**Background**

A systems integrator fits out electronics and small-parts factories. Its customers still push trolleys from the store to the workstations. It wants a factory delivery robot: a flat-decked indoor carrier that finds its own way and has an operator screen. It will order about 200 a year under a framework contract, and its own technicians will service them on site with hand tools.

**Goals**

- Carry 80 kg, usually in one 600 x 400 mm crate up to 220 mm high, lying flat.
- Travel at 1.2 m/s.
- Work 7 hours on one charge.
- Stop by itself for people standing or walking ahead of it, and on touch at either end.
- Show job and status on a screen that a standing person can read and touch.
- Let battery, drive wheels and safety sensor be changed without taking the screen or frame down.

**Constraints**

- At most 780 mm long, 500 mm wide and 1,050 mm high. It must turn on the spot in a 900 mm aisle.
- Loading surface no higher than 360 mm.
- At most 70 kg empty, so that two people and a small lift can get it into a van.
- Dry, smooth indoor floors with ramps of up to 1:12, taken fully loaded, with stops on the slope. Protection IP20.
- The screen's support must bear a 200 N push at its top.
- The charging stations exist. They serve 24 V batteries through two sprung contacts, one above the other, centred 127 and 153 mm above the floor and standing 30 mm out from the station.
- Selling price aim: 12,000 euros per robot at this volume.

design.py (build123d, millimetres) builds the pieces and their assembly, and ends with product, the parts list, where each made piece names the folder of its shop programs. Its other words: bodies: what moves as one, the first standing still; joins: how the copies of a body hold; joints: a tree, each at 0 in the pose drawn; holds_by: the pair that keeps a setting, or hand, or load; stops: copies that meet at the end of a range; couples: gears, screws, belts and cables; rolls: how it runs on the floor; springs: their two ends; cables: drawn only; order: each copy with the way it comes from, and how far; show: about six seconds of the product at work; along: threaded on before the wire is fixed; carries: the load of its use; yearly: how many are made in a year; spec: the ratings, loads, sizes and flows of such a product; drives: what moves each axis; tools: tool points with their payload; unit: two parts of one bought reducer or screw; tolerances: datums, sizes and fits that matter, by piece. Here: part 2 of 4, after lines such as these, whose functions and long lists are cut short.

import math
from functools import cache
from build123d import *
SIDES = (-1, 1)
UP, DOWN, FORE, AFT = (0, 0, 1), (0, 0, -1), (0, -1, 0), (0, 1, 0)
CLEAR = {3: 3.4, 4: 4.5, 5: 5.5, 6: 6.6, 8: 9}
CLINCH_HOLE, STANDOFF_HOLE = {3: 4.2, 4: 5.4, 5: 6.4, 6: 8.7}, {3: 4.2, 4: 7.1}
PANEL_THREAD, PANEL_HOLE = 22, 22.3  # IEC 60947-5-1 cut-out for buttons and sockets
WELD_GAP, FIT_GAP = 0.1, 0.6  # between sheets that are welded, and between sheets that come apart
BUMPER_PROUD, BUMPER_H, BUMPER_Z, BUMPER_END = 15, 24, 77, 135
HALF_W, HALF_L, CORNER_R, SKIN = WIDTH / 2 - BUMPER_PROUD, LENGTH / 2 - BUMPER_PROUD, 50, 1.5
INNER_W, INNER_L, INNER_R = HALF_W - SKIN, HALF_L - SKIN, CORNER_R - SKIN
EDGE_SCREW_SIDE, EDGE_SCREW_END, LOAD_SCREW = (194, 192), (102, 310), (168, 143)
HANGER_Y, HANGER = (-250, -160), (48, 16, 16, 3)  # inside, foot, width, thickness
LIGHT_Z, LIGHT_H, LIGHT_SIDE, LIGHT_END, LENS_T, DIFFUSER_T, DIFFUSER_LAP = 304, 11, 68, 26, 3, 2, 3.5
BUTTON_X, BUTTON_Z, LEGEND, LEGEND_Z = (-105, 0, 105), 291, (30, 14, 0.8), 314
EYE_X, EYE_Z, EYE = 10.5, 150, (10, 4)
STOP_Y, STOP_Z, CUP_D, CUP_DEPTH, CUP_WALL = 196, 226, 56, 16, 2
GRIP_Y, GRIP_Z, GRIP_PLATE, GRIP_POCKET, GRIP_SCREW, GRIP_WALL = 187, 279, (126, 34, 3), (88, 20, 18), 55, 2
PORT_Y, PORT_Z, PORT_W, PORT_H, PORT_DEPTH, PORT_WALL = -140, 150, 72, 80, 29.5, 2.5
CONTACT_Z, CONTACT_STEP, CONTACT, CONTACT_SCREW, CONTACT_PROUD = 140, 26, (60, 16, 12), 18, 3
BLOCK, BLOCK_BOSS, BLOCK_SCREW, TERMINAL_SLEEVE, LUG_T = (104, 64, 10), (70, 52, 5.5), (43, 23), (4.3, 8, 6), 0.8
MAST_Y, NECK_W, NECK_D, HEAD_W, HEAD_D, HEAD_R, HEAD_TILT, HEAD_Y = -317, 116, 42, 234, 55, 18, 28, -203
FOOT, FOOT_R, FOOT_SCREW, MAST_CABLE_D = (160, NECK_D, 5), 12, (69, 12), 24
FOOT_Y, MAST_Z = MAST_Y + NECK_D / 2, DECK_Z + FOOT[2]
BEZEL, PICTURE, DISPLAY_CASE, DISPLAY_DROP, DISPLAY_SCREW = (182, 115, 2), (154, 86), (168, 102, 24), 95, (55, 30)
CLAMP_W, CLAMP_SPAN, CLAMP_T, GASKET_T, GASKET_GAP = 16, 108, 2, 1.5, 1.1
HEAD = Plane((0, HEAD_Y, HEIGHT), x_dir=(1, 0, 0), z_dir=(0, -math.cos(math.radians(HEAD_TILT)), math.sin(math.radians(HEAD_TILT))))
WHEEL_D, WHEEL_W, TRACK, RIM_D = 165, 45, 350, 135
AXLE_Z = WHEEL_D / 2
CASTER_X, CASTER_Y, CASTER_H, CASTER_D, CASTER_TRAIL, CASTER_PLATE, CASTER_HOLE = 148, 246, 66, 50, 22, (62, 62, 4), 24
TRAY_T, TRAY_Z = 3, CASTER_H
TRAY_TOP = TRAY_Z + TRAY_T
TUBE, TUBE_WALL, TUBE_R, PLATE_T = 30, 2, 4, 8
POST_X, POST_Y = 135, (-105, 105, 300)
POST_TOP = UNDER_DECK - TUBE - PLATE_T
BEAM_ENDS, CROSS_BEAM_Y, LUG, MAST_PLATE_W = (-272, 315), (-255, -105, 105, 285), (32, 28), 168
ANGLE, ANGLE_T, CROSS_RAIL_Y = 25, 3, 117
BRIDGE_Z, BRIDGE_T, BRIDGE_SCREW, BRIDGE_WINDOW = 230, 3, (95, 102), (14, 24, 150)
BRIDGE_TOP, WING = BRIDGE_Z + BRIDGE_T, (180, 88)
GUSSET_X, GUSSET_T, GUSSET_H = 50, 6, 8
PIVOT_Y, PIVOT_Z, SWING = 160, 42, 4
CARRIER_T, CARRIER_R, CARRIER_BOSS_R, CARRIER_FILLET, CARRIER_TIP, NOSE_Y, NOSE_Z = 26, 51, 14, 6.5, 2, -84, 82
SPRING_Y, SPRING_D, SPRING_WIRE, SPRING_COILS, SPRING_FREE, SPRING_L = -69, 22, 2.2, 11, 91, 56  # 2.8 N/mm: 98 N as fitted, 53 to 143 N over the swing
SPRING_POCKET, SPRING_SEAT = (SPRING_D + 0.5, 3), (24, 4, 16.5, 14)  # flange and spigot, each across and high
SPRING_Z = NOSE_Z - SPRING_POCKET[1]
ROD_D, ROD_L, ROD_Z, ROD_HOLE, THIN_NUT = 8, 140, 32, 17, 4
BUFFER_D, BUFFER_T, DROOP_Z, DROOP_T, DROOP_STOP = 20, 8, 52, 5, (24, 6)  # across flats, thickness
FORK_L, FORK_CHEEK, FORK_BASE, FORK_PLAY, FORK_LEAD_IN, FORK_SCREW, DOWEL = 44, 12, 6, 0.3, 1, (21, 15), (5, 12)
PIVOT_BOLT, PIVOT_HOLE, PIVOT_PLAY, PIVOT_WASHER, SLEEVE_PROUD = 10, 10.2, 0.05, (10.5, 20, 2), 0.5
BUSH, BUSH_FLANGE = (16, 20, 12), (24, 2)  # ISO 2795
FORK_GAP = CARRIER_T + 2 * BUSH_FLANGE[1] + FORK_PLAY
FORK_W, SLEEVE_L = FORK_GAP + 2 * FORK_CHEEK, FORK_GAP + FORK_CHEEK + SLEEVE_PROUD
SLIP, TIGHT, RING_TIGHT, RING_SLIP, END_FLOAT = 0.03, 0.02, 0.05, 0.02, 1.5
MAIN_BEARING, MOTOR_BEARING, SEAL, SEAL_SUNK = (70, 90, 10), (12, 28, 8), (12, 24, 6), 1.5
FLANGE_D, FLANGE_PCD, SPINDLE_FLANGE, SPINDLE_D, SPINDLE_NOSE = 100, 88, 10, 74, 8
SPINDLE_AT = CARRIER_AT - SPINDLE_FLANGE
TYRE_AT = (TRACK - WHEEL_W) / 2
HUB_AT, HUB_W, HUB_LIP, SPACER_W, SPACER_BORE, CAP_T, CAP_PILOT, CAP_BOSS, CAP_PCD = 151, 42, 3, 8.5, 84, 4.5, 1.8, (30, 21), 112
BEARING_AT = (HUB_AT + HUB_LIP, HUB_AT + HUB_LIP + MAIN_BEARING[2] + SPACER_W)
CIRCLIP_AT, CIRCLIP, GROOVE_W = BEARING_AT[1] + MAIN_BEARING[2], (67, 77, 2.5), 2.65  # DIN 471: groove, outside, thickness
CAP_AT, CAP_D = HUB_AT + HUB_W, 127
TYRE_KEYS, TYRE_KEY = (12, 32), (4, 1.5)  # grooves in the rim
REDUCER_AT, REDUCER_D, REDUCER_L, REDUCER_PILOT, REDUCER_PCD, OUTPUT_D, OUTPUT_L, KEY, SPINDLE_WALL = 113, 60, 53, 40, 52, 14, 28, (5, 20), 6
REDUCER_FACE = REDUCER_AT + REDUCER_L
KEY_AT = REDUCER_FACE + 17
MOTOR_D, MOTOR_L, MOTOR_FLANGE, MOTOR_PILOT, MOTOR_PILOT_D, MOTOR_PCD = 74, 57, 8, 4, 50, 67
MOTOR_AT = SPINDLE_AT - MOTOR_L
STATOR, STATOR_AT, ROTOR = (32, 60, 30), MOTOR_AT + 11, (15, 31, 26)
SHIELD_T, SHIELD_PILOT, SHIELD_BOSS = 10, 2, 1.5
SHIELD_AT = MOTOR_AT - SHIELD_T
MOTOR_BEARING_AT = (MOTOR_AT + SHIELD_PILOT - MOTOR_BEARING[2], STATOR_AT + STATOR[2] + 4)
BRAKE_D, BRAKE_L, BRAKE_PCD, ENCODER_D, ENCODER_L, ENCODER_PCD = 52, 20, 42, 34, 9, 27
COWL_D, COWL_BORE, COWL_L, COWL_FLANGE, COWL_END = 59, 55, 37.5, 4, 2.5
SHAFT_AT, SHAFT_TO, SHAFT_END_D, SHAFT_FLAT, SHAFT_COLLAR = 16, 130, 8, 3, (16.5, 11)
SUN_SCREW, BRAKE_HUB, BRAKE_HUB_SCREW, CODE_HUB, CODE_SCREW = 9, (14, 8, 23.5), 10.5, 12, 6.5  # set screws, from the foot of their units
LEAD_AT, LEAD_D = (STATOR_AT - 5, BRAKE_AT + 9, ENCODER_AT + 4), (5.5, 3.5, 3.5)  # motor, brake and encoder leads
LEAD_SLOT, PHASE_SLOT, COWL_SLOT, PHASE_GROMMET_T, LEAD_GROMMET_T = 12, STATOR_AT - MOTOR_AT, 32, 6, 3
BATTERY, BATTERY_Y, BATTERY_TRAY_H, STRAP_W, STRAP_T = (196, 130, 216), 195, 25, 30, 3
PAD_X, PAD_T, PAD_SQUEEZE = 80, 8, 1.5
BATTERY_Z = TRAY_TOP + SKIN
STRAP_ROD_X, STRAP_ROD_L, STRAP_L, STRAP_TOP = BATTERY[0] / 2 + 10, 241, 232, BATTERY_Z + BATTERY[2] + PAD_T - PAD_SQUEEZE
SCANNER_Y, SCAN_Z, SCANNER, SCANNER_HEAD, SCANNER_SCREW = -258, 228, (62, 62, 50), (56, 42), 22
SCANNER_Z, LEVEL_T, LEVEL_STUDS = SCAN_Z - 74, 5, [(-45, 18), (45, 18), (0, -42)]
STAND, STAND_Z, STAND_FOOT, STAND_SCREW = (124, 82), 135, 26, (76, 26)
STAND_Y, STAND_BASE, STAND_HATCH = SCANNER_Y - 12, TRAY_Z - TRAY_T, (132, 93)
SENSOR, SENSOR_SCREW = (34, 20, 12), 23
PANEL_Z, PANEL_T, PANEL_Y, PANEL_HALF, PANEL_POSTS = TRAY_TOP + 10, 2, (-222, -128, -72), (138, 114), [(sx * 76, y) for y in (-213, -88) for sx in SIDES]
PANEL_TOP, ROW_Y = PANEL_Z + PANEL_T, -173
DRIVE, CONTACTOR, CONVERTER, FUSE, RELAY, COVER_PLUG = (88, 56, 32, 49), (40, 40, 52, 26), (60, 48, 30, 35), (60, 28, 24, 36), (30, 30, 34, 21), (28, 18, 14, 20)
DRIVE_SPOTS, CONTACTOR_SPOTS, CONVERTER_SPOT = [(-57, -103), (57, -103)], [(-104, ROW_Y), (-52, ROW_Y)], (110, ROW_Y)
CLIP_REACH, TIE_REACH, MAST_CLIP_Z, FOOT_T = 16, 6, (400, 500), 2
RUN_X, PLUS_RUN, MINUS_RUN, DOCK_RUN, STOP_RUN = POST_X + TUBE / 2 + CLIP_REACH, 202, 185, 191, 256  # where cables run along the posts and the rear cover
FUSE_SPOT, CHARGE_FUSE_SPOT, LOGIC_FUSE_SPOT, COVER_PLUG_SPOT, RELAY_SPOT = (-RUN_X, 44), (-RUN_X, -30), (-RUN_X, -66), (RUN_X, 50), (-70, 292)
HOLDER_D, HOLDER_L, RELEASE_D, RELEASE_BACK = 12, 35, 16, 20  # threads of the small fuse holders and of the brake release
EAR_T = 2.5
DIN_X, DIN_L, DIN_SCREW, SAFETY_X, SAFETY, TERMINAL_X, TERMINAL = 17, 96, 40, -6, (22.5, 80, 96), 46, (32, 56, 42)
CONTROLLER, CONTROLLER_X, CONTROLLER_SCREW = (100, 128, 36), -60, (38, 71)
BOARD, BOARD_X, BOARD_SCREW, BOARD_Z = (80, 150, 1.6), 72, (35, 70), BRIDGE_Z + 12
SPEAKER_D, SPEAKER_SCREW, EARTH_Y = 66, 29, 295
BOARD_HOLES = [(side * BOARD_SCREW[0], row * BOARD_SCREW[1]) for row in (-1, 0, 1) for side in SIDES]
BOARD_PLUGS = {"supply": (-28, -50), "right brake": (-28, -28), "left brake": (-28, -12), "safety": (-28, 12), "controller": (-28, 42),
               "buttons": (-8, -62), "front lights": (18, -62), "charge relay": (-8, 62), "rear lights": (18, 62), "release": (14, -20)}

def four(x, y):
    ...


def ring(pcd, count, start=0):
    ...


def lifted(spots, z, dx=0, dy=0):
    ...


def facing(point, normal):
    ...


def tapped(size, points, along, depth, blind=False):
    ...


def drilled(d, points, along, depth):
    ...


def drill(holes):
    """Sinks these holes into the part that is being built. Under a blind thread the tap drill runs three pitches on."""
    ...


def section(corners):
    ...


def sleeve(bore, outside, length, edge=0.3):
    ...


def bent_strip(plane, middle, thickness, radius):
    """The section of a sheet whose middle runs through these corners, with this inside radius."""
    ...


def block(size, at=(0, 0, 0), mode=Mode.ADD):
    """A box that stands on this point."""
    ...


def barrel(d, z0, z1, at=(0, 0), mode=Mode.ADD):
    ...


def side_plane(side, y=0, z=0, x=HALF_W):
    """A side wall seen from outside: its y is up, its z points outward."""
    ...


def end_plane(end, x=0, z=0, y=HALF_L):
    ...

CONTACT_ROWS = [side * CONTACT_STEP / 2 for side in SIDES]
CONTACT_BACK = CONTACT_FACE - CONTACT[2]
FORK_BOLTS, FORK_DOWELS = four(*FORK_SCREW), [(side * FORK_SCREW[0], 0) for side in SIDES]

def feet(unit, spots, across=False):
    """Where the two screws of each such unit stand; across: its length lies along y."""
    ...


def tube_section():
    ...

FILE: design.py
POST_L, CROSS_L = POST_TOP - TRAY_TOP, 2 * POST_X - TUBE


def make_post():
    with BuildPart() as p:
        extrude(tube_section(), POST_L)
    return p.part


POST_CAP_HOLES = tapped(8, [(0, 0, PLATE_T)], DOWN, PLATE_T)


def make_post_cap():
    with BuildPart() as p:
        with BuildSketch():
            RectangleRounded(TUBE - 1, TUBE - 1, TUBE_R)
        extrude(amount=PLATE_T)
        drill(POST_CAP_HOLES)
    return p.part


CROSS_RAIL_HOLES = drilled(CLINCH_HOLE[5], [(side * BRIDGE_SCREW[0], 0, CROSS_RAIL_Y - BRIDGE_SCREW[1]) for side in SIDES], AFT, ANGLE_T)


def make_cross_rail():
    with BuildPart() as p:
        with BuildSketch(Plane.YZ):
            Polygon((0, 0), (ANGLE, 0), (ANGLE, ANGLE_T), (ANGLE_T, ANGLE_T), (ANGLE_T, ANGLE), (0, ANGLE), align=None)
        extrude(amount=CROSS_L / 2, both=True)
        drill(CROSS_RAIL_HOLES)
    return p.part


LONG_BEAM_HOLES = drilled(15, [(0, y, TUBE / 2) for y in POST_Y], DOWN, TUBE_WALL) + drilled(CLEAR[8], [(0, y, -TUBE / 2) for y in POST_Y], UP, TUBE_WALL)
LONG_BEAM_HOLES += drilled(10, [(0, y, TUBE / 2) for y in HANGER_Y], DOWN, TUBE_WALL) + drilled(CLEAR[6], [(0, y, -TUBE / 2) for y in HANGER_Y], UP, TUBE_WALL)  # for the band's screws


def make_long_beam():
    with BuildPart() as p:
        extrude(Plane.XZ.offset(-BEAM_ENDS[0]) * tube_section(), BEAM_ENDS[0] - BEAM_ENDS[1])
        drill(LONG_BEAM_HOLES)
    return p.part


CROSS_BEAM_HOLES = drilled(4, [(0, 0, -TUBE / 2)], UP, TUBE_WALL)  # vent


def make_cross_beam():
    with BuildPart() as p:
        extrude(Plane.YZ * tube_section(), CROSS_L / 2, both=True)
        drill(CROSS_BEAM_HOLES)
    return p.part


LUG_HOLES = tapped(6, [(0, 0, PLATE_T)], DOWN, PLATE_T)


def make_deck_lug():
    with BuildPart() as p:
        with BuildSketch() as s:
            with Locations((POST_X + TUBE / 2 - LOAD_SCREW[0], 0)):
                Rectangle(*LUG, align=(Align.MIN, Align.CENTER))
            fillet(s.vertices().group_by(Axis.X)[-1], 8)
        extrude(amount=PLATE_T)
        drill(LUG_HOLES)
    return p.part


MAST_PLATE_HOLES = tapped(6, lifted(four(*FOOT_SCREW), PLATE_T), DOWN, PLATE_T)


def make_mast_plate():
    with BuildPart() as p:
        with BuildSketch() as s:
            Rectangle(MAST_PLATE_W, 2 * (CROSS_BEAM_Y[0] - TUBE / 2 - FOOT_Y))
            fillet(s.vertices().group_by(Axis.Y)[0], 8)
            Circle(MAST_CABLE_D / 2 + 1, mode=Mode.SUBTRACT)
        extrude(amount=PLATE_T)
        drill(MAST_PLATE_HOLES)
    return p.part


def make_mast_gusset():
    """Lies under the mast plate and hooks under the front cross beam, so that the mast twists the whole tube and bends no wall of it. Its origin is the beam's middle."""
    beam, top, front = TUBE / 2 + WELD_GAP, TUBE / 2 - PLATE_T, 2 * (FOOT_Y - CROSS_BEAM_Y[0]) + TUBE / 2 + 2
    low, back = -beam - GUSSET_H, TUBE / 2 - TUBE_R
    with BuildPart() as p:
        with BuildSketch():
            Polygon((front, top), (front, top - GUSSET_H), (-beam - GUSSET_H, low), (back, low), (back, -beam), (-beam, -beam), (-beam, top), align=None)
        extrude(amount=GUSSET_T / 2, both=True)
    return p.part


CONTROLLER_SPOTS = [(x + CONTROLLER_X, y) for x, y in four(*CONTROLLER_SCREW)]
BOARD_SPOTS = [(x + BOARD_X, y) for x, y in BOARD_HOLES]
BRIDGE_UNIT_SPOTS = CONTROLLER_SPOTS + feet(FUSE, [FUSE_SPOT], True) + feet(COVER_PLUG, [COVER_PLUG_SPOT], True)


def make_bridge():
    """Controller and board stand on it; its wings hold all three fuses and the rear cover's plug where a hand reaches them with the deck off."""
    with BuildPart() as p:
        with BuildSketch() as s:
            Rectangle(2 * WING[0], 2 * WING[1])
            Rectangle(CROSS_L - 8, 2 * CROSS_RAIL_Y - 4)
            fillet(s.vertices(), 4)
            with Locations((BRIDGE_WINDOW[0], 0)):
                SlotOverall(BRIDGE_WINDOW[2] + 10, BRIDGE_WINDOW[1], rotation=90, mode=Mode.SUBTRACT)
            for d, spots in ((HOLDER_D + 0.2, [CHARGE_FUSE_SPOT, LOGIC_FUSE_SPOT]), (CLEAR[6], four(*BRIDGE_SCREW)), (STANDOFF_HOLE[3], BOARD_SPOTS), (CLINCH_HOLE[4], BRIDGE_UNIT_SPOTS)):
                with Locations(spots):
                    Circle(d / 2, mode=Mode.SUBTRACT)
        extrude(amount=BRIDGE_T)
    return p.part


def make_edge_trim():
    length, width, lip = BRIDGE_WINDOW[2] + 10, BRIDGE_WINDOW[1], 1
    with BuildPart() as p:
        for z, height, grow in ((-lip, lip, 2), (0, BRIDGE_T, 0), (BRIDGE_T, lip, 4)):
            with BuildSketch(Plane.XY.offset(z)):
                SlotOverall(length + grow, width + grow, rotation=90)
                SlotOverall(length - 2 * lip, width - 2 * lip, rotation=90, mode=Mode.SUBTRACT)
            extrude(amount=height)
    return p.part


def make_battery_tray():
    x, y, z = (BATTERY[0] + 3 + SKIN) / 2, (BATTERY[1] + 3 + SKIN) / 2, SKIN / 2
    with BuildPart() as p:
        extrude(bent_strip(Plane.XZ, [(-x, BATTERY_TRAY_H), (-x, z), (x, z), (x, BATTERY_TRAY_H)], SKIN, SKIN), y - 6, both=True)
        extrude(bent_strip(Plane.YZ, [(-y, BATTERY_TRAY_H), (-y, z), (y, z), (y, BATTERY_TRAY_H)], SKIN, SKIN), x - 6, both=True)
    return p.part


def hat(inside, height, foot, t):
    x = inside + t / 2
    half = [(x + foot, t / 2), (x, t / 2), (x, height + t / 2)]
    return bent_strip(Plane.XZ, half + [(-u, v) for u, v in half[::-1]], t, t)


def make_battery_strap():
    """A bar on two rods. It and the pack lift out between the beams."""
    with BuildPart() as p:
        with BuildSketch():
            RectangleRounded(STRAP_L, STRAP_W, 6)
            with GridLocations(2 * STRAP_ROD_X, 0, 2, 1):
                Circle(CLEAR[6] / 2, mode=Mode.SUBTRACT)
        extrude(amount=STRAP_T)
    return p.part


def make_strap_pad():
    with BuildPart() as p:
        block((STRAP_W, STRAP_W, PAD_T))
    return p.part


def make_scanner_stand():
    with BuildPart() as p:
        extrude(hat(STAND[0] / 2 - TRAY_T, STAND_Z - STAND_BASE, STAND_FOOT, TRAY_T), STAND[1] / 2, both=True)
        drill(drilled(CLEAR[6], lifted(four(*STAND_SCREW), 0), UP, TRAY_T) + drilled(5, lifted(LEVEL_STUDS, STAND_Z - STAND_BASE, 0, SCANNER_Y - STAND_Y), UP, TRAY_T))
    return p.part


def make_levelling_plate():
    """Three studs with a nut above and below set the scan plane level."""
    (x, y), tip, edge = LEVEL_STUDS[1], LEVEL_STUDS[2][1], 9
    with BuildPart() as p:
        with BuildSketch() as s:
            Polygon((-x - edge, y + 12), (-x - edge, y - edge), (-SCANNER_SCREW - 6, tip - edge), (SCANNER_SCREW + 6, tip - edge), (x + edge, y - edge), (x + edge, y + 12), align=None)
            fillet(s.vertices(), 6)
        extrude(amount=LEVEL_T)
        drill(drilled(CLEAR[5], lifted(LEVEL_STUDS, 0), UP, LEVEL_T) + drilled(5, lifted(four(SCANNER_SCREW, SCANNER_SCREW), 0), UP, LEVEL_T))
    return p.part


PANEL_UNIT_SPOTS = feet(DRIVE, DRIVE_SPOTS) + feet(CONTACTOR, CONTACTOR_SPOTS, True) + feet(CONVERTER, [CONVERTER_SPOT], True)
DIN_SPOTS = [(DIN_X + side * DIN_SCREW, ROW_Y) for side in SIDES]


def make_electrical_plate():
    """Stands on four legs, and is wired from above before the front band goes on: studs and terminals lie in the opening between the deck's beams, and the drives take plugs. Unwired, it lifts over the front flange and draws out."""
    (front, step, back), (wide, narrow) = PANEL_Y, PANEL_HALF
    with BuildPart() as p:
        with BuildSketch() as s:
            Polygon((-wide, front), (wide, front), (wide, step), (narrow, step), (narrow, back), (-narrow, back), (-narrow, step), (-wide, step), align=None)
            fillet(s.vertices(), 4)
            with Locations(PANEL_POSTS):
                Circle(STANDOFF_HOLE[4] / 2, mode=Mode.SUBTRACT)
            with Locations(PANEL_UNIT_SPOTS + DIN_SPOTS):
                Circle(CLINCH_HOLE[4] / 2, mode=Mode.SUBTRACT)
        extrude(amount=PANEL_T)
    return p.part


# ---------------------------------------------------------------- Suspension
def turned(corners):
    """A piece that is nothing but its turned section."""
    with BuildPart() as p:
        revolve(section(corners), Axis.Z)
    return p.part


def swung(y, z, angle):
    """Where a swing of the carrier by this angle brings that point; a positive one lowers the wheel."""
    pivot = Vector(PIVOT_Y, PIVOT_Z)
    return pivot + (Vector(y, z) - pivot).rotate(Axis.Z, angle)


FLANGE_BOLTS = ring(FLANGE_PCD, 4, 45)
CARRIER_TAPS = tapped(6, lifted(FLANGE_BOLTS, CARRIER_T, 0, AXLE_Z), DOWN, CARRIER_T)
CARRIER_BORES = [(SPINDLE_D, (0, AXLE_Z)), (BUSH[1], (PIVOT_Y, PIVOT_Z))]
SPRING_BEAM_Z = swung(0, AXLE_Z, -SWING).Y + CARRIER_R + BUFFER_T


def make_carrier():
    """The swing arm, alike on both sides. Its x is the robot's y, its y the height. The spring stands in a pocket of its nose, whose underside lies flat on the droop buffer at the end of the swing."""
    axle, pivot = Vector(0, AXLE_Z), Vector(PIVOT_Y, PIVOT_Z)
    under = (pivot - axle).normalized().rotate(Axis.Z, -math.degrees(math.acos((CARRIER_R - CARRIER_BOSS_R) / (pivot - axle).length)))
    chin, throat = (swung(y, DROOP_Z, -SWING) for y in (NOSE_Y - 2, 0))
    back = PIVOT_Z + CARRIER_BOSS_R
    with BuildPart() as p:
        with BuildSketch() as s:
            Polygon((chin.X, NOSE_Z), chin, throat, (throat.X, NOSE_Z), align=None)
            Polygon(axle + under * CARRIER_R, pivot + under * CARRIER_BOSS_R, (PIVOT_Y, back), (0, back), align=None)
            for centre, r, seam in ((axle, CARRIER_R, -45), (pivot, CARRIER_BOSS_R, 180)):  # each circle starts inside the arm
                with Locations(Location(centre, seam)):
                    Circle(r)
            fillet([v for v in s.vertices() if abs((Vector(v) - axle).length - CARRIER_R) < 0.01 and v.Y > PIVOT_Z], CARRIER_FILLET)
            fillet(s.vertices().group_by(Axis.X)[0], CARRIER_TIP)
            for d, spot in CARRIER_BORES:
                with Locations(spot):
                    Circle(d / 2, mode=Mode.SUBTRACT)
        extrude(amount=CARRIER_T)
        chamfer([e for e in p.edges().filter_by(GeomType.CIRCLE) if any(abs(2 * e.radius - d) < 0.01 for d, _ in CARRIER_BORES)], 0.5)
        for d, depth in (SPRING_POCKET, (ROD_HOLE, NOSE_Z - DROOP_Z)):
            with BuildSketch(Plane((SPRING_Y, NOSE_Z, CARRIER_T / 2), z_dir=FORE)):
                Circle(d / 2)
            extrude(amount=depth, mode=Mode.SUBTRACT)
        drill(CARRIER_TAPS)
    return p.part


FORK_TOP = TRAY_Z - PIVOT_Z
FORK_TAPS, DOWEL_HOLE, DOWEL_DEPTH = tapped(6, lifted(FORK_BOLTS, FORK_TOP), DOWN, 12, blind=True), (DOWEL[0] - 0.02, 10), 8
FORK_BORES = drilled(PIVOT_HOLE, [(-FORK_W / 2, 0, 0)], (1, 0, 0), FORK_CHEEK) + drilled(BUSH[0], [(FORK_W / 2, 0, 0)], (-1, 0, 0), FORK_CHEEK)


def make_pivot_fork():
    """Screwed and dowelled under the tray, with its gap milled to size. The pivot is its origin; the sleeve goes in through the outer cheek, at +x."""
    with BuildPart() as p:
        with BuildSketch(Plane.XY.offset(-CARRIER_BOSS_R)):
            RectangleRounded(FORK_W, FORK_L, 3)
        extrude(amount=CARRIER_BOSS_R + FORK_TOP)
        block((FORK_GAP, FORK_L, CARRIER_BOSS_R + FORK_TOP - FORK_BASE), (0, 0, -CARRIER_BOSS_R), Mode.SUBTRACT)
        chamfer(p.edges().group_by(Axis.Z)[0], FORK_LEAD_IN)
        drill(FORK_TAPS + FORK_BORES)
        chamfer([e for e in p.edges().filter_by(GeomType.CIRCLE) if abs(2 * e.radius - BUSH[0]) < 0.01 and e.arc_center.X > FORK_W / 2 - 1], 0.5)
        for spot in FORK_DOWELS:
            barrel(DOWEL_HOLE[0], FORK_TOP - DOWEL_HOLE[1], FORK_TOP, spot, Mode.SUBTRACT)
    return p.part


PIVOT_SLEEVE = sleeve(PIVOT_HOLE, BUSH[0] - PIVOT_PLAY, SLEEVE_L, 0.5)


def make_pivot_sleeve():
    """The carrier's bushes turn on it. The bolt clamps it to the fork's inner cheek, and it slides in the outer one, so that the fork is not drawn shut."""
    return turned(PIVOT_SLEEVE)


def make_pivot_bush():
    (bore, d, length), (flange, t) = BUSH, BUSH_FLANGE
    return turned([(bore, t - length, 0.3), (d, t - length, 0.5), (d, 0), (flange, 0), (flange, t, 0.3), (bore, t, 0.3)])


SPRING_BEAM_HOLES = tapped(ROD_D, [(0, SPRING_Y, PLATE_T)], DOWN, PLATE_T)


def make_spring_beam():
    """Welded between a front and a middle post. The spring's rod hangs from it, and its buffer ends the carrier's rise."""
    with BuildPart() as p:
        block((CARRIER_T, POST_Y[1] - POST_Y[0] - TUBE, PLATE_T))
        drill(SPRING_BEAM_HOLES)
    return p.part


def make_wheel_spring():
    return turned([corner[:2] for corner in sleeve(SPRING_D - 2 * SPRING_WIRE, SPRING_D, SPRING_L)])


SEAT = [(CLEAR[ROD_D] - 0.5, -SPRING_SEAT[3], 0.5), (SPRING_SEAT[2], -SPRING_SEAT[3], 2), (SPRING_SEAT[2], 0), (SPRING_SEAT[0], 0), (SPRING_SEAT[0], SPRING_SEAT[1], 0.5), (CLEAR[ROD_D] - 0.5, SPRING_SEAT[1], 0.5)]


def make_spring_seat():
    """Centres the spring on its rod. Two nuts above it, locked against each other, set the wheel's load."""
    return turned(SEAT)


DROOP_STOP_HOLES = tapped(ROD_D, [(0, 0, DROOP_STOP[1])], DOWN, DROOP_STOP[1])


def make_droop_stop():
    """Screwed onto the spring's rod and locked by a nut; its buffer ends the carrier's droop."""
    with BuildPart() as p:
        with BuildSketch():
            RegularPolygon(DROOP_STOP[0] / 2, 6, major_radius=False)
        extrude(amount=DROOP_STOP[1])
        drill(DROOP_STOP_HOLES)
    return p.part


def make_droop_buffer():
    with BuildPart() as p:
        barrel(DROOP_STOP[0], 0, DROOP_T)
        barrel(CLEAR[ROD_D], 0, DROOP_T, mode=Mode.SUBTRACT)
    return p.part


def make_buffer():
    with BuildPart() as p:
        barrel(BUFFER_D, 0, BUFFER_T)
    return p.part


# ---------------------------------------------------------------- Drive wheel
SEAT_FROM, GROOVE_AT, WALL_AT = BEARING_AT[0] - SPINDLE_AT, CIRCLIP_AT - SPINDLE_AT, REDUCER_FACE - SPINDLE_AT
SPINDLE_L, SPINDLE_SEAT, SPINDLE_MOUTH = GROOVE_AT + SPINDLE_NOSE, MAIN_BEARING[0] - 0.02, 62
SPINDLE = [(REDUCER_D, 0, 0.5), (FLANGE_D, 0, 0.5), (FLANGE_D, SPINDLE_FLANGE, 0.5), (SPINDLE_D - SLIP, SPINDLE_FLANGE), (SPINDLE_D - SLIP, SEAT_FROM, 0.5), (SPINDLE_SEAT, SEAT_FROM),
           (SPINDLE_SEAT, GROOVE_AT), (CIRCLIP[0], GROOVE_AT), (CIRCLIP[0], GROOVE_AT + GROOVE_W), (SPINDLE_SEAT, GROOVE_AT + GROOVE_W), (SPINDLE_SEAT, SPINDLE_L, 0.8),
           (SPINDLE_MOUTH, SPINDLE_L, 0.3), (SPINDLE_MOUTH, WALL_AT + SPINDLE_WALL), (REDUCER_PILOT, WALL_AT + SPINDLE_WALL), (REDUCER_PILOT, WALL_AT, 0.5), (REDUCER_D, WALL_AT)]
REDUCER_BOLTS = ring(REDUCER_PCD, 4)
SPINDLE_HOLES = drilled(CLEAR[6], lifted(FLANGE_BOLTS, 0), UP, SPINDLE_FLANGE) + drilled(CLEAR[5], lifted(REDUCER_BOLTS, WALL_AT + SPINDLE_WALL), DOWN, SPINDLE_WALL)


def make_spindle():
    """The hollow stub axle: the reducer lies in it, the wheel's bearings on it."""
    with BuildPart() as p:
        revolve(section(SPINDLE), Axis.Z)
        drill(SPINDLE_HOLES)
    return p.part


HUB_RIB, HUB_SEAT = TYRE_AT - HUB_AT, MAIN_BEARING[1] - RING_TIGHT  # the outer rings turn under the load, so they are the tight ones
RIM_W, KEY_D = HUB_RIB + WHEEL_W, RIM_D - 2 * TYRE_KEY[1]
RIM = [(RIM_D, HUB_RIB), *[corner for z in TYRE_KEYS for corner in ((RIM_D, z), (KEY_D, z), (KEY_D, z + TYRE_KEY[0]), (RIM_D, z + TYRE_KEY[0]))], (RIM_D, RIM_W)]
HUB = [(SPACER_BORE, 0, 0.5), (RIM_D + 4, 0, 0.3), (RIM_D + 4, HUB_RIB), *RIM, (CAP_D + 1, RIM_W, 0.5), (CAP_D + 1, HUB_W), (HUB_SEAT, HUB_W, 0.8), (HUB_SEAT, HUB_LIP), (SPACER_BORE, HUB_LIP)]
CAP_BOLTS = ring(CAP_PCD, 6)
HUB_HOLES = tapped(5, lifted(CAP_BOLTS, HUB_W), DOWN, 13, blind=True)


def make_hub():
    """Its seat stays tight when the aluminium runs warm. The bearings have C3 clearance for that, and go in with the hub at 60 C."""
    with BuildPart() as p:
        revolve(section(HUB), Axis.Z)
        drill(HUB_HOLES)
    return p.part


HUB_CAP = [(OUTPUT_D, -CAP_BOSS[1], 0.5), (CAP_BOSS[0], -CAP_BOSS[1], 0.5), (CAP_BOSS[0], -CAP_PILOT), (HUB_SEAT - SLIP, -CAP_PILOT, 0.5), (HUB_SEAT - SLIP, 0),
           (CAP_D, 0, 0.3), (CAP_D, CAP_T, 1), (OUTPUT_D, CAP_T, 0.5)]
HUB_CAP_HOLES, KEYWAY_TO = drilled(CLEAR[5], lifted(CAP_BOLTS, CAP_T), DOWN, CAP_T), OUTPUT_D / 2 + 2.3


def make_hub_cap():
    """Takes the torque from the reducer by a DIN 6885 key, and shuts the outer rings in."""
    with BuildPart() as p:
        revolve(section(HUB_CAP), Axis.Z)
        block((KEYWAY_TO, KEY[0], CAP_BOSS[1] + CAP_T), (KEYWAY_TO / 2, 0, -CAP_BOSS[1]), Mode.SUBTRACT)
        drill(HUB_CAP_HOLES)
    return p.part


OUTER_SPACER, INNER_SPACER = sleeve(SPACER_BORE, MAIN_BEARING[1] - 0.2, SPACER_W), sleeve(MAIN_BEARING[0] + 0.2, 75.5, SPACER_W)


def make_outer_spacer():
    return turned(OUTER_SPACER)


def make_inner_spacer():
    return turned(INNER_SPACER)


def make_tyre():
    """Vulcanised onto the hub's primed rim and into its two grooves."""
    return turned([*RIM[::-1], (WHEEL_D, HUB_RIB, 3), (WHEEL_D, RIM_W, 3)])


def raceway(d, w):
    return [(d, w / 2 - 2), (d - 1.6, w / 2 - 0.8), (d - 1.6, w / 2 + 0.8), (d, w / 2 + 2)]


def make_inner_ring(bearing, outside):
    corners = sleeve(bearing[0], outside, bearing[2])
    return turned(corners[:2] + raceway(outside, bearing[2]) + corners[2:])


def make_outer_ring(bearing, inside, land):
    """With the balls and seals."""
    _, d, w = bearing
    return turned([(inside + 0.1, 0.3), (land, 0.3), (land, 0), (d, 0, 0.3), (d, w, 0.3), (land, w), (land, w - 0.3), (inside + 0.1, w - 0.3), *raceway(inside + 0.1, w)[::-1]])


def make_circlip():
    with BuildPart() as p:
        barrel(CIRCLIP[1], 0, CIRCLIP[2])
        barrel(CIRCLIP[0], 0, CIRCLIP[2], mode=Mode.SUBTRACT)
        block((6, CIRCLIP[1], CIRCLIP[2]), (0, CIRCLIP[1] / 2, 0), Mode.SUBTRACT)
    return p.part


def set_screw_hole(size, z, r):
    """Runs in from below, from this radius to the bore, onto the rotor shaft's flat."""
    return tapped(size, [(0, -r, z)], AFT, r - SHAFT_FLAT)


REDUCER_TAPS = tapped(5, lifted(REDUCER_BOLTS, REDUCER_L), DOWN, 10, blind=True)


def make_reducer_case():
    with BuildPart() as p:
        recess = SPINDLE_AT + MOTOR_PILOT + 0.5 - REDUCER_AT  # centres the motor
        revolve(section([(18, recess), (MOTOR_PILOT_D, recess), (MOTOR_PILOT_D, 0, 0.5), (REDUCER_D - 0.2, 0, 0.5), (REDUCER_D - 0.2, REDUCER_L, 0.5), (REDUCER_PILOT - SLIP, REDUCER_L), (REDUCER_PILOT - SLIP, REDUCER_L + 3, 0.5),
                         (17.1, REDUCER_L + 3), (17.1, 44), (44, 44), (44, 8), (18, 8)]), Axis.Z)
        drill(REDUCER_TAPS)
    return p.part


def make_reducer_output():
    end = REDUCER_L + OUTPUT_L
    with BuildPart() as p:
        revolve(section([(10.2, 20.5), (43, 20.5), (43, 43.9), (17, 43.9), (17, REDUCER_L + 4), (OUTPUT_D - SLIP, REDUCER_L + 4), (OUTPUT_D - SLIP, end, 0.5), (0, end), (0, 33), (10.2, 33)]), Axis.Z)
        with BuildSketch(Plane.YZ.offset(OUTPUT_D / 2 - 3)):
            with Locations((0, KEY_AT - REDUCER_AT)):
                SlotOverall(KEY[1], KEY[0] - TIGHT, rotation=90)
        extrude(amount=KEY[0], mode=Mode.SUBTRACT)
    return p.part


SUN_TAP = set_screw_hole(4, SUN_SCREW, 8)


def make_reducer_input():
    """The first sun pinion. It has no bearing of its own: it is screwed tight on the rotor shaft, and goes in between the planets with the motor."""
    bore, foot, floor = SHAFT_END_D + TIGHT, SPINDLE_AT + MOTOR_PILOT - REDUCER_AT, SHAFT_TO - REDUCER_AT + 1
    with BuildPart() as p:
        revolve(section([(bore, foot, 0.3), (16, foot), (16, 20.4, 0.5), (10, 20.4), (10, 32, 0.8), (0, 32), (0, floor), (bore, floor)]), Axis.Z)
        drill(SUN_TAP)
    return p.part


def make_key():
    with BuildPart() as p:
        with BuildSketch(Plane.YZ):
            SlotOverall(KEY[1], KEY[0], rotation=90)
        extrude(amount=KEY[0])
    return p.part


STATOR_TO, FRONT_SEAT, RING_SEAT = STATOR_AT + STATOR[2] - MOTOR_AT, MOTOR_BEARING_AT[1] - MOTOR_AT, MOTOR_BEARING[1] + RING_SLIP

MOTOR_HOUSING = [(STATOR[1], 0, 0.5), (MOTOR_D, 0, 0.5), (MOTOR_D, MOTOR_L - MOTOR_FLANGE), (FLANGE_D, MOTOR_L - MOTOR_FLANGE, 0.5), (FLANGE_D, MOTOR_L, 0.5), (MOTOR_PILOT_D - SLIP, MOTOR_L),
                 (MOTOR_PILOT_D - SLIP, MOTOR_L + MOTOR_PILOT, 0.5), (SEAL[1], MOTOR_L + MOTOR_PILOT, 0.5), (SEAL[1], FRONT_SEAT + MOTOR_BEARING[2]), (RING_SEAT, FRONT_SEAT + MOTOR_BEARING[2]),
                 (RING_SEAT, FRONT_SEAT, 0.5), (54, FRONT_SEAT), (54, STATOR_TO), (STATOR[1], STATOR_TO)]
MOTOR_BOLTS, BRAKE_BOLTS, ENCODER_BOLTS = ring(MOTOR_PCD, 4, 22.5), ring(BRAKE_PCD, 3, 90), ring(ENCODER_PCD, 2)
MOTOR_HOUSING_HOLES = drilled(CLEAR[6], lifted(FLANGE_BOLTS, MOTOR_L), DOWN, MOTOR_FLANGE) + tapped(3, lifted(MOTOR_BOLTS, 0), UP, 8, blind=True)


def make_motor_housing():
    """The stator's lead slides into the open slot in its rear end. The front bearing is bonded in; the rear one floats on a wave washer."""
    with BuildPart() as p:
        revolve(section(MOTOR_HOUSING), Axis.Z)
        block((LEAD_SLOT, MOTOR_D / 2, PHASE_SLOT), (0, MOTOR_D / 2, 0), Mode.SUBTRACT)
        drill(MOTOR_HOUSING_HOLES)
    return p.part


def lead_grommet(length, thickness, holes):
    """Is threaded on the leads, and fills their slot."""
    with BuildPart() as p:
        block((LEAD_SLOT, length, thickness), (0, length / 2, 0))
        for at, d in holes:
            barrel(d, 0, thickness, (0, at), Mode.SUBTRACT)
    return p.part


def make_phase_grommet():
    return lead_grommet(PHASE_SLOT, PHASE_GROMMET_T, [(STATOR_AT - LEAD_AT[0], LEAD_D[0])])


def make_lead_grommet():
    return lead_grommet(COWL_SLOT, LEAD_GROMMET_T, [(SHIELD_AT - at, d) for at, d in zip(LEAD_AT[1:], LEAD_D[1:])])


def make_wave_washer():
    """As fitted; free, it stands twice as high."""
    return turned(sleeve(23, MOTOR_BEARING[1] - 0.4, END_FLOAT, 0.1))


REAR_SEAT, SHIELD_TO = MOTOR_BEARING_AT[0] - SHIELD_AT - END_FLOAT, SHIELD_T + SHIELD_PILOT
SHIELD = [(SEAL[1], -SHIELD_BOSS, 0.5), (COWL_BORE - 0.2, -SHIELD_BOSS, 0.4), (COWL_BORE - 0.2, 0), (MOTOR_D, 0, 0.5), (MOTOR_D, SHIELD_T, 0.5), (STATOR[1] - SLIP, SHIELD_T),
          (STATOR[1] - SLIP, SHIELD_TO, 0.5), (RING_SEAT, SHIELD_TO, 0.5), (RING_SEAT, REAR_SEAT), (SEAL[1], REAR_SEAT)]
SHIELD_HOLES = drilled(CLEAR[3], lifted(MOTOR_BOLTS, 0), UP, SHIELD_T) + tapped(3, lifted(BRAKE_BOLTS, -SHIELD_BOSS), UP, 7, blind=True)


def make_end_shield():
    with BuildPart() as p:
        revolve(section(SHIELD), Axis.Z)
        drill(SHIELD_HOLES)
    return p.part


COWL = [(0, -COWL_L), (COWL_D, -COWL_L, 1), (COWL_D, -COWL_FLANGE), (MOTOR_D, -COWL_FLANGE, 0.5), (MOTOR_D, 0, 0.3), (COWL_BORE, 0, 0.5), (COWL_BORE, COWL_END - COWL_L), (0, COWL_END - COWL_L)]
COWL_HOLES = drilled(CLEAR[3], lifted(MOTOR_BOLTS, 0), DOWN, COWL_FLANGE)


def make_motor_cap():
    """Covers brake and encoder. Its slot is open at the mouth, and slides over their leads."""
    with BuildPart() as p:
        revolve(section(COWL), Axis.Z)
        block((LEAD_SLOT, MOTOR_D / 2, COWL_SLOT), (0, MOTOR_D / 2, -COWL_SLOT), Mode.SUBTRACT)
        drill(COWL_HOLES)
    return p.part


SHAFT_L, JOURNAL = SHAFT_TO - SHAFT_AT, MOTOR_BEARING[0] + 0.006
SHAFT_STEPS = [at - SHAFT_AT for at in (MOTOR_BEARING_AT[0] - 2, MOTOR_BEARING_AT[0] + MOTOR_BEARING[2], MOTOR_BEARING_AT[0] + MOTOR_BEARING[2] + SHAFT_COLLAR[1], MOTOR_BEARING_AT[1], SPINDLE_AT + MOTOR_PILOT)]
SHAFT = [(0, 0), (SHAFT_END_D, 0, 0.5), (SHAFT_END_D, SHAFT_STEPS[0]), (JOURNAL, SHAFT_STEPS[0], 0.5), (JOURNAL, SHAFT_STEPS[1]), (SHAFT_COLLAR[0], SHAFT_STEPS[1]), (SHAFT_COLLAR[0], SHAFT_STEPS[2]),
         (ROTOR[0] - 0.04, SHAFT_STEPS[2]), (ROTOR[0] - 0.04, SHAFT_STEPS[3], 0.3), (JOURNAL, SHAFT_STEPS[3]), (JOURNAL, SHAFT_STEPS[4], 0.4), (SHAFT_END_D, SHAFT_STEPS[4]), (SHAFT_END_D, SHAFT_L, 0.5), (0, SHAFT_L)]
SHAFT_FLATS = [(0, SHAFT_STEPS[0] - 3), (SHAFT_STEPS[4] + 0.4, SHAFT_L)]


def make_rotor_shaft():
    with BuildPart() as p:
        revolve(section(SHAFT), Axis.Z)
        for z0, z1 in SHAFT_FLATS:
            block((SHAFT_END_D, 2, z1 - z0), (0, SHAFT_FLAT + 1, z0), Mode.SUBTRACT)
    return p.part


def make_stator():
    bore, d, length = STATOR
    with BuildPart() as p:
        revolve(section([(bore + 3, 0), (d - 0.04, 0, 0.5), (d - 0.04, length, 0.5), (bore + 3, length), (bore, length - 3), (bore, 3)]), Axis.Z)
        block((8, 8, 8), (0, d / 2 - 5, -8))  # the lead leaves the end turns here
    return p.part


def make_rotor():
    return turned(sleeve(*ROTOR))


def make_shaft_seal():
    """DIN 3760. Its lip and open side, at z = 0, face the reducer's grease."""
    bore, d, w = SEAL
    return turned([(bore, 0), (bore + 2, 0), (bore + 3, w - 1.5), (d - 3, w - 1.5), (d - 3, 0), (d, 0), (d, w, 0.3), (bore + 1.5, w), (bore, 1)])


ENCODER_TAPS = tapped(3, lifted(ENCODER_BOLTS, 0), UP, 5, blind=True)


def make_brake():
    with BuildPart() as p:
        revolve(section([(18, 0), (BRAKE_D, 0, 0.5), (BRAKE_D, BRAKE_L, 0.5), (18, BRAKE_L), (18, 16.2), (36, 16.2), (36, 12.8), (18, 12.8)]), Axis.Z)
        drill(drilled(CLEAR[3], lifted(BRAKE_BOLTS, 0), UP, BRAKE_L) + ENCODER_TAPS)
    return p.part


def make_brake_disc():
    """Slides on the hub's hexagon."""
    with BuildPart() as p:
        barrel(35, 13, 16)
        add(hex_socket(BRAKE_HUB[0] + 0.05, 16, 3), mode=Mode.SUBTRACT)
    return p.part


BRAKE_HUB_TAP, CODE_TAP = set_screw_hole(3, BRAKE_HUB_SCREW, BRAKE_HUB[0] / 2), set_screw_hole(3, CODE_SCREW, CODE_HUB / 2)


def make_brake_hub():
    """Goes against the shaft's shoulder and is screwed tight before the brake is slid over it."""
    across, z0, z1 = BRAKE_HUB
    with BuildPart() as p:
        add(hex_socket(across, z1, z1 - z0))
        barrel(SHAFT_END_D + TIGHT, z0, z1, mode=Mode.SUBTRACT)
        drill(BRAKE_HUB_TAP)
    return p.part


def make_encoder():
    with BuildPart() as p:
        revolve(section([(0, 0), (ENCODER_D, 0, 0.5), (ENCODER_D, ENCODER_L), (CODE_HUB + 2, ENCODER_L), (CODE_HUB + 2, 4.5), (22, 4.5), (22, 1), (0, 1)]), Axis.Z)
        drill(drilled(CLEAR[3], lifted(ENCODER_BOLTS, 0), UP, ENCODER_L))
        drill(drilled(CLEAR[3], [(0, -ENCODER_D / 2, CODE_SCREW)], AFT, (ENCODER_D - CODE_HUB) / 2))  # for the key to the code wheel's screw
    return p.part


def make_code_wheel():
    with BuildPart() as p:
        barrel(CODE_HUB, 2, 8.8)
        barrel(21, 2.5, 3.5)
        barrel(SHAFT_END_D + TIGHT, 0, ENCODER_L, mode=Mode.SUBTRACT)
        drill(CODE_TAP)
    return p.part


def make_grommet(hole, length, bore):
    d = round(1.035 * hole, 1)
    return turned([(bore, -length), (d, -length, 0.4), (d, 0), (hole + 3, 0), (hole + 3, 1.5, 0.5), (bore, 1.5)])


# ---------------------------------------------------------------- Casters
CASTER_AXLE, CASTER_TREAD = CASTER_D / 2 - CASTER_H, (4.6, 14)


def make_caster_plate():
    t = CASTER_PLATE[2]
    with BuildPart() as p:
        with BuildSketch():
            RectangleRounded(*CASTER_PLATE[:2], 6)
        extrude(amount=-t)
        barrel(44, -t, -t - 5)
        barrel(10, -t, -t - 11.1)
        barrel(16, -t - 11.1, -t - 13)
        drill(drilled(CLEAR[6], lifted(four(CASTER_HOLE, CASTER_HOLE), 0), DOWN, t))
    return p.part


def make_caster_fork():
    top, (inner, tread) = -CASTER_PLATE[2] - 5, CASTER_TREAD
    with BuildPart() as p:
        barrel(44, top, top - 6)
        with BuildSketch(Plane.YZ):
            Polygon((-16, top - 6), (CASTER_TRAIL - 7, CASTER_AXLE - 6), (CASTER_TRAIL + 9, CASTER_AXLE), (20, top - 6), align=None)
            with Locations((CASTER_TRAIL, CASTER_AXLE)):
                Circle(10)
        extrude(amount=inner - 0.1, both=True)
        barrel(10.1, top, top - 6, mode=Mode.SUBTRACT)
        barrel(17, top - 6, top - 9, mode=Mode.SUBTRACT)
        with BuildSketch(Plane.YZ):
            with Locations((CASTER_TRAIL, CASTER_AXLE)):
                Circle(4)
        extrude(amount=inner + tread - 2, both=True)
        with BuildSketch(*[Plane.YZ.offset(side * (inner + tread - 1.4)) for side in SIDES]):
            with Locations((CASTER_TRAIL, CASTER_AXLE)):
                Circle(7)
        extrude(amount=1, both=True)
    return p.part


def make_caster_wheel():
    w = CASTER_TREAD[1]
    return turned([(8.1, 0), (CASTER_D, 0, 1.5), (CASTER_D, w, 1.5), (38, w), (36, w - 2.5), (8.1, w - 2.5)])


def make_earthing_strap():
    """Its tip trails on the floor."""
    with BuildPart() as p:
        extrude(bent_strip(Plane.YZ, [(-10, -1), (14, -1), (32, 0.3 - TRAY_Z)], 2, 4), 10, both=True)
        drill(drilled(CLEAR[5], [(0, 0, 0)], DOWN, 2))
    return p.part


# ---------------------------------------------------------------- Electrics
def on_feet(unit):
    """The case of a unit with a foot at each end, in the part that is being built."""
    length, width, height, screw = unit
    block((2 * screw + 12, width, FOOT_T))
    block((length, width, height))
    drill(drilled(CLEAR[4], [(side * screw, 0, 0) for side in SIDES], UP, FOOT_T))


def make_servo_drive():
    with BuildPart() as p:
        on_feet(DRIVE)
        for side in SIDES:
            block((82, 12, 8), (0, side * 18, DRIVE[2]))  # plugs
        for k in range(-4, 5):
            block((2, 18, 5), (9 * k, 0, DRIVE[2]))  # fins
    return p.part


def make_contactor():
    with BuildPart() as p:
        on_feet(CONTACTOR)
        for side in SIDES:
            barrel(8, CONTACTOR[2], CONTACTOR[2] + 8, (0, side * 10))
            block((6, 10, 4), (side * 13, 0, CONTACTOR[2]))  # coil plugs
    return p.part


def make_converter():
    with BuildPart() as p:
        on_feet(CONVERTER)
        for side in SIDES:
            block((10, 30, 6), (side * 23, 0, CONVERTER[2]))
    return p.part


def make_fuse_block():
    with BuildPart() as p:
        on_feet(FUSE)
        block((24, 16, 5), (0, 0, FUSE[2]))
        for side in SIDES:
            barrel(8, FUSE[2], FUSE[2] + 8, (side * 18, 0))
    return p.part


def make_fuse_holder():
    """Hangs through the bridge: its cap is above, its two tabs below."""
    return turned([(0, -HOLDER_L), (HOLDER_D, -HOLDER_L, 0.5), (HOLDER_D, 0), (16, 0), (16, 4, 0.5), (13, 4), (13, 14, 1), (0, 14)])


def make_cover_plug():
    with BuildPart() as p:
        on_feet(COVER_PLUG)
        for side in SIDES:
            barrel(11, COVER_PLUG[2], COVER_PLUG[2] + 8, (side * 7, 0))
    return p.part


def make_charge_relay():
    with BuildPart() as p:
        on_feet(RELAY)
        for spot in four(8, 8):
            block((7, 5, 6), (*spot, RELAY[2]))
    return p.part


def rail_section():
    """EN 60715 top hat, 35 x 7.5."""
    half = [(12.5, 1), (12.5, 7.5), (17.5, 7.5), (17.5, 6.5), (13.5, 6.5), (13.5, 0)]
    with BuildSketch(Plane.YZ) as s:
        Polygon(half + [(-u, v) for u, v in half[::-1]], align=None)
    return s.sketch


def make_din_rail():
    with BuildPart() as p:
        extrude(rail_section(), DIN_L / 2, both=True)
        drill(drilled(CLEAR[4], [(side * DIN_SCREW, 0, 0) for side in SIDES], UP, 1))
    return p.part


def make_rail_unit(size):
    with BuildPart() as p:
        block(size, (0, 0, 2))
        block((size[0], 33.6, 5), (0, 0, 2), Mode.SUBTRACT)
        block((size[0], 35, 1), (0, 0, 6.5), Mode.SUBTRACT)
        for side in SIDES:
            block((size[0], 1, 2), (0, side * size[1] / 6, size[2]), Mode.SUBTRACT)  # between the terminal rows
    return p.part


CONTROLLER_PORTS = {"drives": -56, "scanner": -44, "sensor": -32, "service": -20, "speaker": 30}


def make_controller():
    w, l, h = CONTROLLER
    with BuildPart() as p:
        block((w, 2 * CONTROLLER_SCREW[1] + 12, FOOT_T))
        block(CONTROLLER)
        for k in range(-4, 2):
            block((2, l - 20, 6), (9 * k, 0, h))  # fins
        for y in CONTROLLER_PORTS.values():
            block((8, 10, 10), (w / 2, y, 17))
        block((8, 8, 8), (-10, -l / 2, 20))  # antenna
        block((16, 8, 10), (15, -l / 2, 24))
        block((12, 8, 10), (0, l / 2, 24))
        block((12, 30, 4), (35, BOARD_PLUGS["controller"][1], h))
        drill(drilled(CLEAR[4], lifted(four(*CONTROLLER_SCREW), 0), UP, FOOT_T))
    return p.part


def make_interface_board():
    with BuildPart() as p:
        block(BOARD)
        drill(drilled(3.2, lifted(BOARD_HOLES, 0), UP, BOARD[2]))
    return p.part


BATTERY_POST = (150, MINUS_RUN)


def make_battery():
    w, l, h = BATTERY
    with BuildPart() as p:
        block(BATTERY)
        fillet(p.edges(), 4)
        for side in SIDES:
            with Locations((side * w / 2, BATTERY_POST[0] - BATTERY_Y, BATTERY_POST[1] - BATTERY_Z)):
                Cylinder(7, 12, rotation=(0, 90, 0))
            block((100, 10, 26), (0, side * 36, h))  # handles
            block((84, 10, 19), (0, side * 36, h), Mode.SUBTRACT)
        block((14, 16, 17), (CONTROLLER_X, 18 - l / 2, h))  # CAN plug
    return p.part


SCANNER_PLUGS = (22, 0, 11)  # Ethernet and 24 V; safety outputs; field selection
SCANNER_TAPS = tapped(4, lifted(four(SCANNER_SCREW, SCANNER_SCREW), 0), UP, 8, blind=True)


def make_scanner():
    d, top = SCANNER_HEAD[0], SCANNER[2] + SCANNER_HEAD[1]
    with BuildPart() as p:
        block(SCANNER)
        fillet(p.edges().filter_by(Axis.Z), 4)
        revolve(section([(0, SCANNER[2]), (d, SCANNER[2]), (d, SCANNER[2] + 10), (d - 8, SCANNER[2] + 10), (d - 2, top - 5), (d, top - 5), (d, top, 1), (0, top)]), Axis.Z)
        for x in SCANNER_PLUGS:
            block((10, 8, 10), (x, SCANNER[1] / 2, SCANNER[2] - 12))
        drill(SCANNER_TAPS)
    return p.part


def make_low_sensor():
    with BuildPart() as p:
        block(SENSOR)
        block((2 * SENSOR_SCREW + 8, 10, EAR_T))
        for side in SIDES:
            barrel(10, 0, -2, (side * EYE_X, 0))
        drill(drilled(CLEAR[3], [(side * SENSOR_SCREW, 0, 0) for side in SIDES], UP, EAR_T))
    return p.part


def make_speaker():
    with BuildPart() as p:
        with BuildSketch():
            RectangleRounded(2 * SPEAKER_SCREW + 10, 2 * SPEAKER_SCREW + 10, 5)
            Circle(SPEAKER_D / 2 - 3, mode=Mode.SUBTRACT)
        extrude(amount=EAR_T)
        revolve(section([(0, 8), (18, 10), (SPEAKER_D - 8, 1), (SPEAKER_D - 2, 1), (SPEAKER_D - 2, 3), (36, 14), (36, 24, 1), (0, 24)]), Axis.Z)
        drill(drilled(CLEAR[3], lifted(four(SPEAKER_SCREW, SPEAKER_SCREW), 0), UP, EAR_T))
    return p.part


def make_antenna():
    return turned([(0, -12), (8, -12, 0.5), (8, 0), (20, 0), (20, 12, 3), (0, 12)])


BUTTON_BACK, STOP_BACK, SOCKET_BACK, ISOLATOR = 23, 22, 18, (32, 32, 26)


def make_button():
    return turned([(0, -BUTTON_BACK), (PANEL_THREAD, -BUTTON_BACK, 0.5), (PANEL_THREAD, 0), (25, 0), (25, 2.5, 1), (19, 2.5), (19, -3), (0, -3)])


def make_button_cap():
    return turned([(0, -3), (19, -3), (19, 2), (14, 2), (13, 3), (0, 3.5)])


def make_stop_button():
    return turned([(0, -STOP_BACK), (PANEL_THREAD, -STOP_BACK, 0.5), (PANEL_THREAD, 0), (30, 0), (30, 10, 1), (16, 10), (16, -4), (0, -4)])


def make_stop_head():
    return turned([(0, -4), (16, -4), (16, 14), (28, 14), (30, 19), (40, 20), (40, 28, 1.5), (22, 30), (0, 30.5)])


def make_stop_contacts():
    with BuildPart() as p:
        block((40, 30, 28), (0, 0, -STOP_BACK - 18))
        barrel(PANEL_THREAD, -STOP_BACK, 0, mode=Mode.SUBTRACT)
    return p.part


def make_isolator():
    with BuildPart() as p:
        block(ISOLATOR, (0, 0, -SKIN - ISOLATOR[2]))
        barrel(PANEL_THREAD, -SKIN, 6)
        block((6, 20, 9), (0, 0, 6))  # key
    return p.part


def make_release_switch():
    return turned([(0, -RELEASE_BACK), (RELEASE_D, -RELEASE_BACK, 0.5), (RELEASE_D, 0), (18, 0), (18, 2, 0.5), (13, 2), (13, 5, 0.5), (0, 5)])


def make_charge_socket():
    with BuildPart() as p:
        revolve(section([(0, -SOCKET_BACK), (PANEL_THREAD, -SOCKET_BACK, 0.5), (PANEL_THREAD, 0), (26, 0), (26, 3, 0.5), (17, 3), (17, -8), (14, -8), (14, 1), (0, 1)]), Axis.Z)
        for spot in ring(8, 3, 90):  # female, as the battery keeps it live
            barrel(2.4, -8, 1, spot, Mode.SUBTRACT)
    return p.part


def make_service_port():
    """Its lead is moulded on, and plugs into the controller."""
    with BuildPart() as p:
        revolve(section([(0, -SOCKET_BACK - 8), (7, -SOCKET_BACK - 8), (12, -SOCKET_BACK), (PANEL_THREAD, -SOCKET_BACK, 0.5), (PANEL_THREAD, 0), (26, 0), (26, 3, 0.5), (0, 3)]), Axis.Z)
        block((11.9, 7, 16), (0, 0, -11), Mode.SUBTRACT)  # RJ45
        block((4, 4, 16), (0, -4.5, -11), Mode.SUBTRACT)
    return p.part


def make_cable_clip(reach):
    """An adhesive mount with its tie; the cable runs along x."""
    with BuildPart() as p:
        block((16, 16, 2))
        block((5, 4, reach - 3))
        with Locations(Pos(0, 0, reach) * Rot(0, 90, 0)):
            Cylinder(4.2, 4)
            Cylinder(3, 6, mode=Mode.SUBTRACT)
    return p.part


# ---------------------------------------------------------------- Standard parts
def hex_socket(across, z, depth):
    with BuildSketch(Plane.XY.offset(z)) as s:
        RegularPolygon(across / 2, 6, major_radius=False)
    return Solid.extrude(s.sketch.face(), (0, 0, -depth))


@cache
def make_screw(standard, d, length):
    tip = [(0, -length), (d, -length, 0.12 * d)]
    if standard == "ISO4762":
        head, top, key = {3: 5.5, 4: 7, 5: 8.5, 6: 10, 8: 13, 10: 16}[d], d, {3: 2.5, 4: 3, 5: 4, 6: 5, 8: 6, 10: 8}[d]
        corners = [(d, 0), (head, 0), (head, top, 0.1 * d), (0, top)]
    elif standard == "ISO7380":
        head, top, key = {3: 5.7, 4: 7.6, 5: 9.5, 6: 10.5}[d], 0.55 * d, {3: 2, 4: 2.5, 5: 3, 6: 4}[d]
        corners = [(d, 0), (head, 0), (head, 0.15 * top), (0.9 * head, 0.4 * top), (0.7 * head, 0.75 * top), (0.45 * head, top), (0, top)]
    elif standard == "ISO4026":
        top, key, corners = 0, d / 2, [(d, 0), (0, 0)]
    else:
        top, key = 0, {4: 2.5, 5: 3, 6: 4}[d]
        corners = [(d, -0.62 * d), (2.24 * d, 0), (0, 0)]
    with BuildPart() as p:
        revolve(section(tip + corners), Axis.Z)
        add(hex_socket(key, top, 0.4 * d), mode=Mode.SUBTRACT)
    return p.part


@cache
def make_nut(d, across, height, collar=0):
    with BuildPart() as p:
        with BuildSketch():
            RegularPolygon(across / 2, 6, major_radius=False)
        extrude(amount=height)
        if collar:
            barrel(0.9 * across, height, height + collar)
        barrel(d, 0, height + collar, mode=Mode.SUBTRACT)
    return p.part


@cache
def make_clinch_nut(d):
    body, height = {3: (6.3, 1.5), 4: (7.9, 2), 5: (8.7, 2), 6: (11, 4)}[d]
    return turned([(d, -0.9), (CLINCH_HOLE[d], -0.9), (CLINCH_HOLE[d], 0), (body, 0), (body, height), (d, height)])


def make_standoff(d, length):
    return turned([(d, 0), (STANDOFF_HOLE[d], 0), (STANDOFF_HOLE[d], length), (d, length)])


def make_washer(bore, d, t):
    return turned([(bore, 0), (d, 0), (d, t), (bore, t)])


def make_rod(d, length):
    return turned([(0, -length), (d, -length, 0.1 * d), (d, 0, 0.1 * d), (0, 0)])


def make_pin(d, length):
    return turned([(0, 0), (d, 0, 0.1 * d), (d, length, 0.1 * d), (0, length)])


# ---------------------------------------------------------------- Assembly
def axle(side, at, x=0, y=0):
    """A place on a drive module: z runs outward along the axle."""
    return side_plane(side, 0, AXLE_Z, at).location * Pos(x, y)


def both(at, piece, spots=((0, 0),), turn=Rot()):
    return [axle(side, at, *spot) * turn * piece for side in SIDES for spot in spots]


def standing(points, piece, turn=Rot()):
    return [Pos(point) * turn * piece for point in points]


def driven(screws, piece):
    return [facing(point, normal) * piece for point, normal in screws]


FLIP, ACROSS = Rot(180, 0, 0), Rot(0, 0, 90)
PORT = side_plane(-1, PORT_Y, PORT_Z).location
PORT_FLOOR = PORT * Pos(0, 0, -PORT_DEPTH)
DOCK = end_plane(1, 0, CONTACT_Z, INNER_L - TRAY_T).location
SCREEN = HEAD.location * Pos(0, -DISPLAY_DROP, GASKET_GAP)
BUTTONS = [end_plane(-1, x, BUTTON_Z).location for x in BUTTON_X]
STOPS = [side_plane(side, STOP_Y, STOP_Z, INNER_W - CUP_DEPTH).location for side in SIDES]
GRIPS = [side_plane(side, GRIP_Y, GRIP_Z).location for side in SIDES]
BUMPERS = [Pos(0, 0, BUMPER_Z) * Rot(0, 0, turn) for turn in (180, 0)]
STUDS = [(x, y + SCANNER_Y) for x, y in LEVEL_STUDS]
RODS, SEAT_Z = [(side * POST_X, SPRING_Y) for side in SIDES], SPRING_Z + SPRING_L
CLIPS = [Plane((side * (RUN_X - CLIP_REACH), y, z), x_dir=AFT, z_dir=(side, 0, 0)) for side, z in zip(SIDES, (PLUS_RUN, MINUS_RUN)) for y in POST_Y[:2]]
CLIPS += [Plane((0, MAST_Y + NECK_D - SKIN, z), x_dir=UP, z_dir=FORE) for z in MAST_CLIP_Z]
CLIPS += [end_plane(-1, side * POST_X, z, TUBE / 2 - POST_Y[2]) for side, z in zip(SIDES, (PLUS_RUN, DOCK_RUN))]
TIES = [end_plane(-1, x, z, -INNER_L) for x, z in ((-100, STOP_RUN), (100, STOP_RUN), (0, LIGHT_Z))]
LUGS = [DOCK * Pos(0, y, CONTACT_BACK - TERMINAL_SLEEVE[2]) * Rot(0, 180, 180 * (y < 0)) for y in CONTACT_ROWS]
DOWNWARD = Rot(90, 0, 0)  # a set screw's head on the axle


def across(x, y, z):
    """A place for a piece that is drawn in the side view."""
    return Plane((x, y, z), x_dir=AFT, z_dir=(1, 0, 0)).location


if __name__ == "__main__":
    cap, button, flush, grub = (lambda d, length, s=s: make_screw(s, d, length) for s in ("ISO4762", "ISO7380", "ISO10642", "ISO4026"))
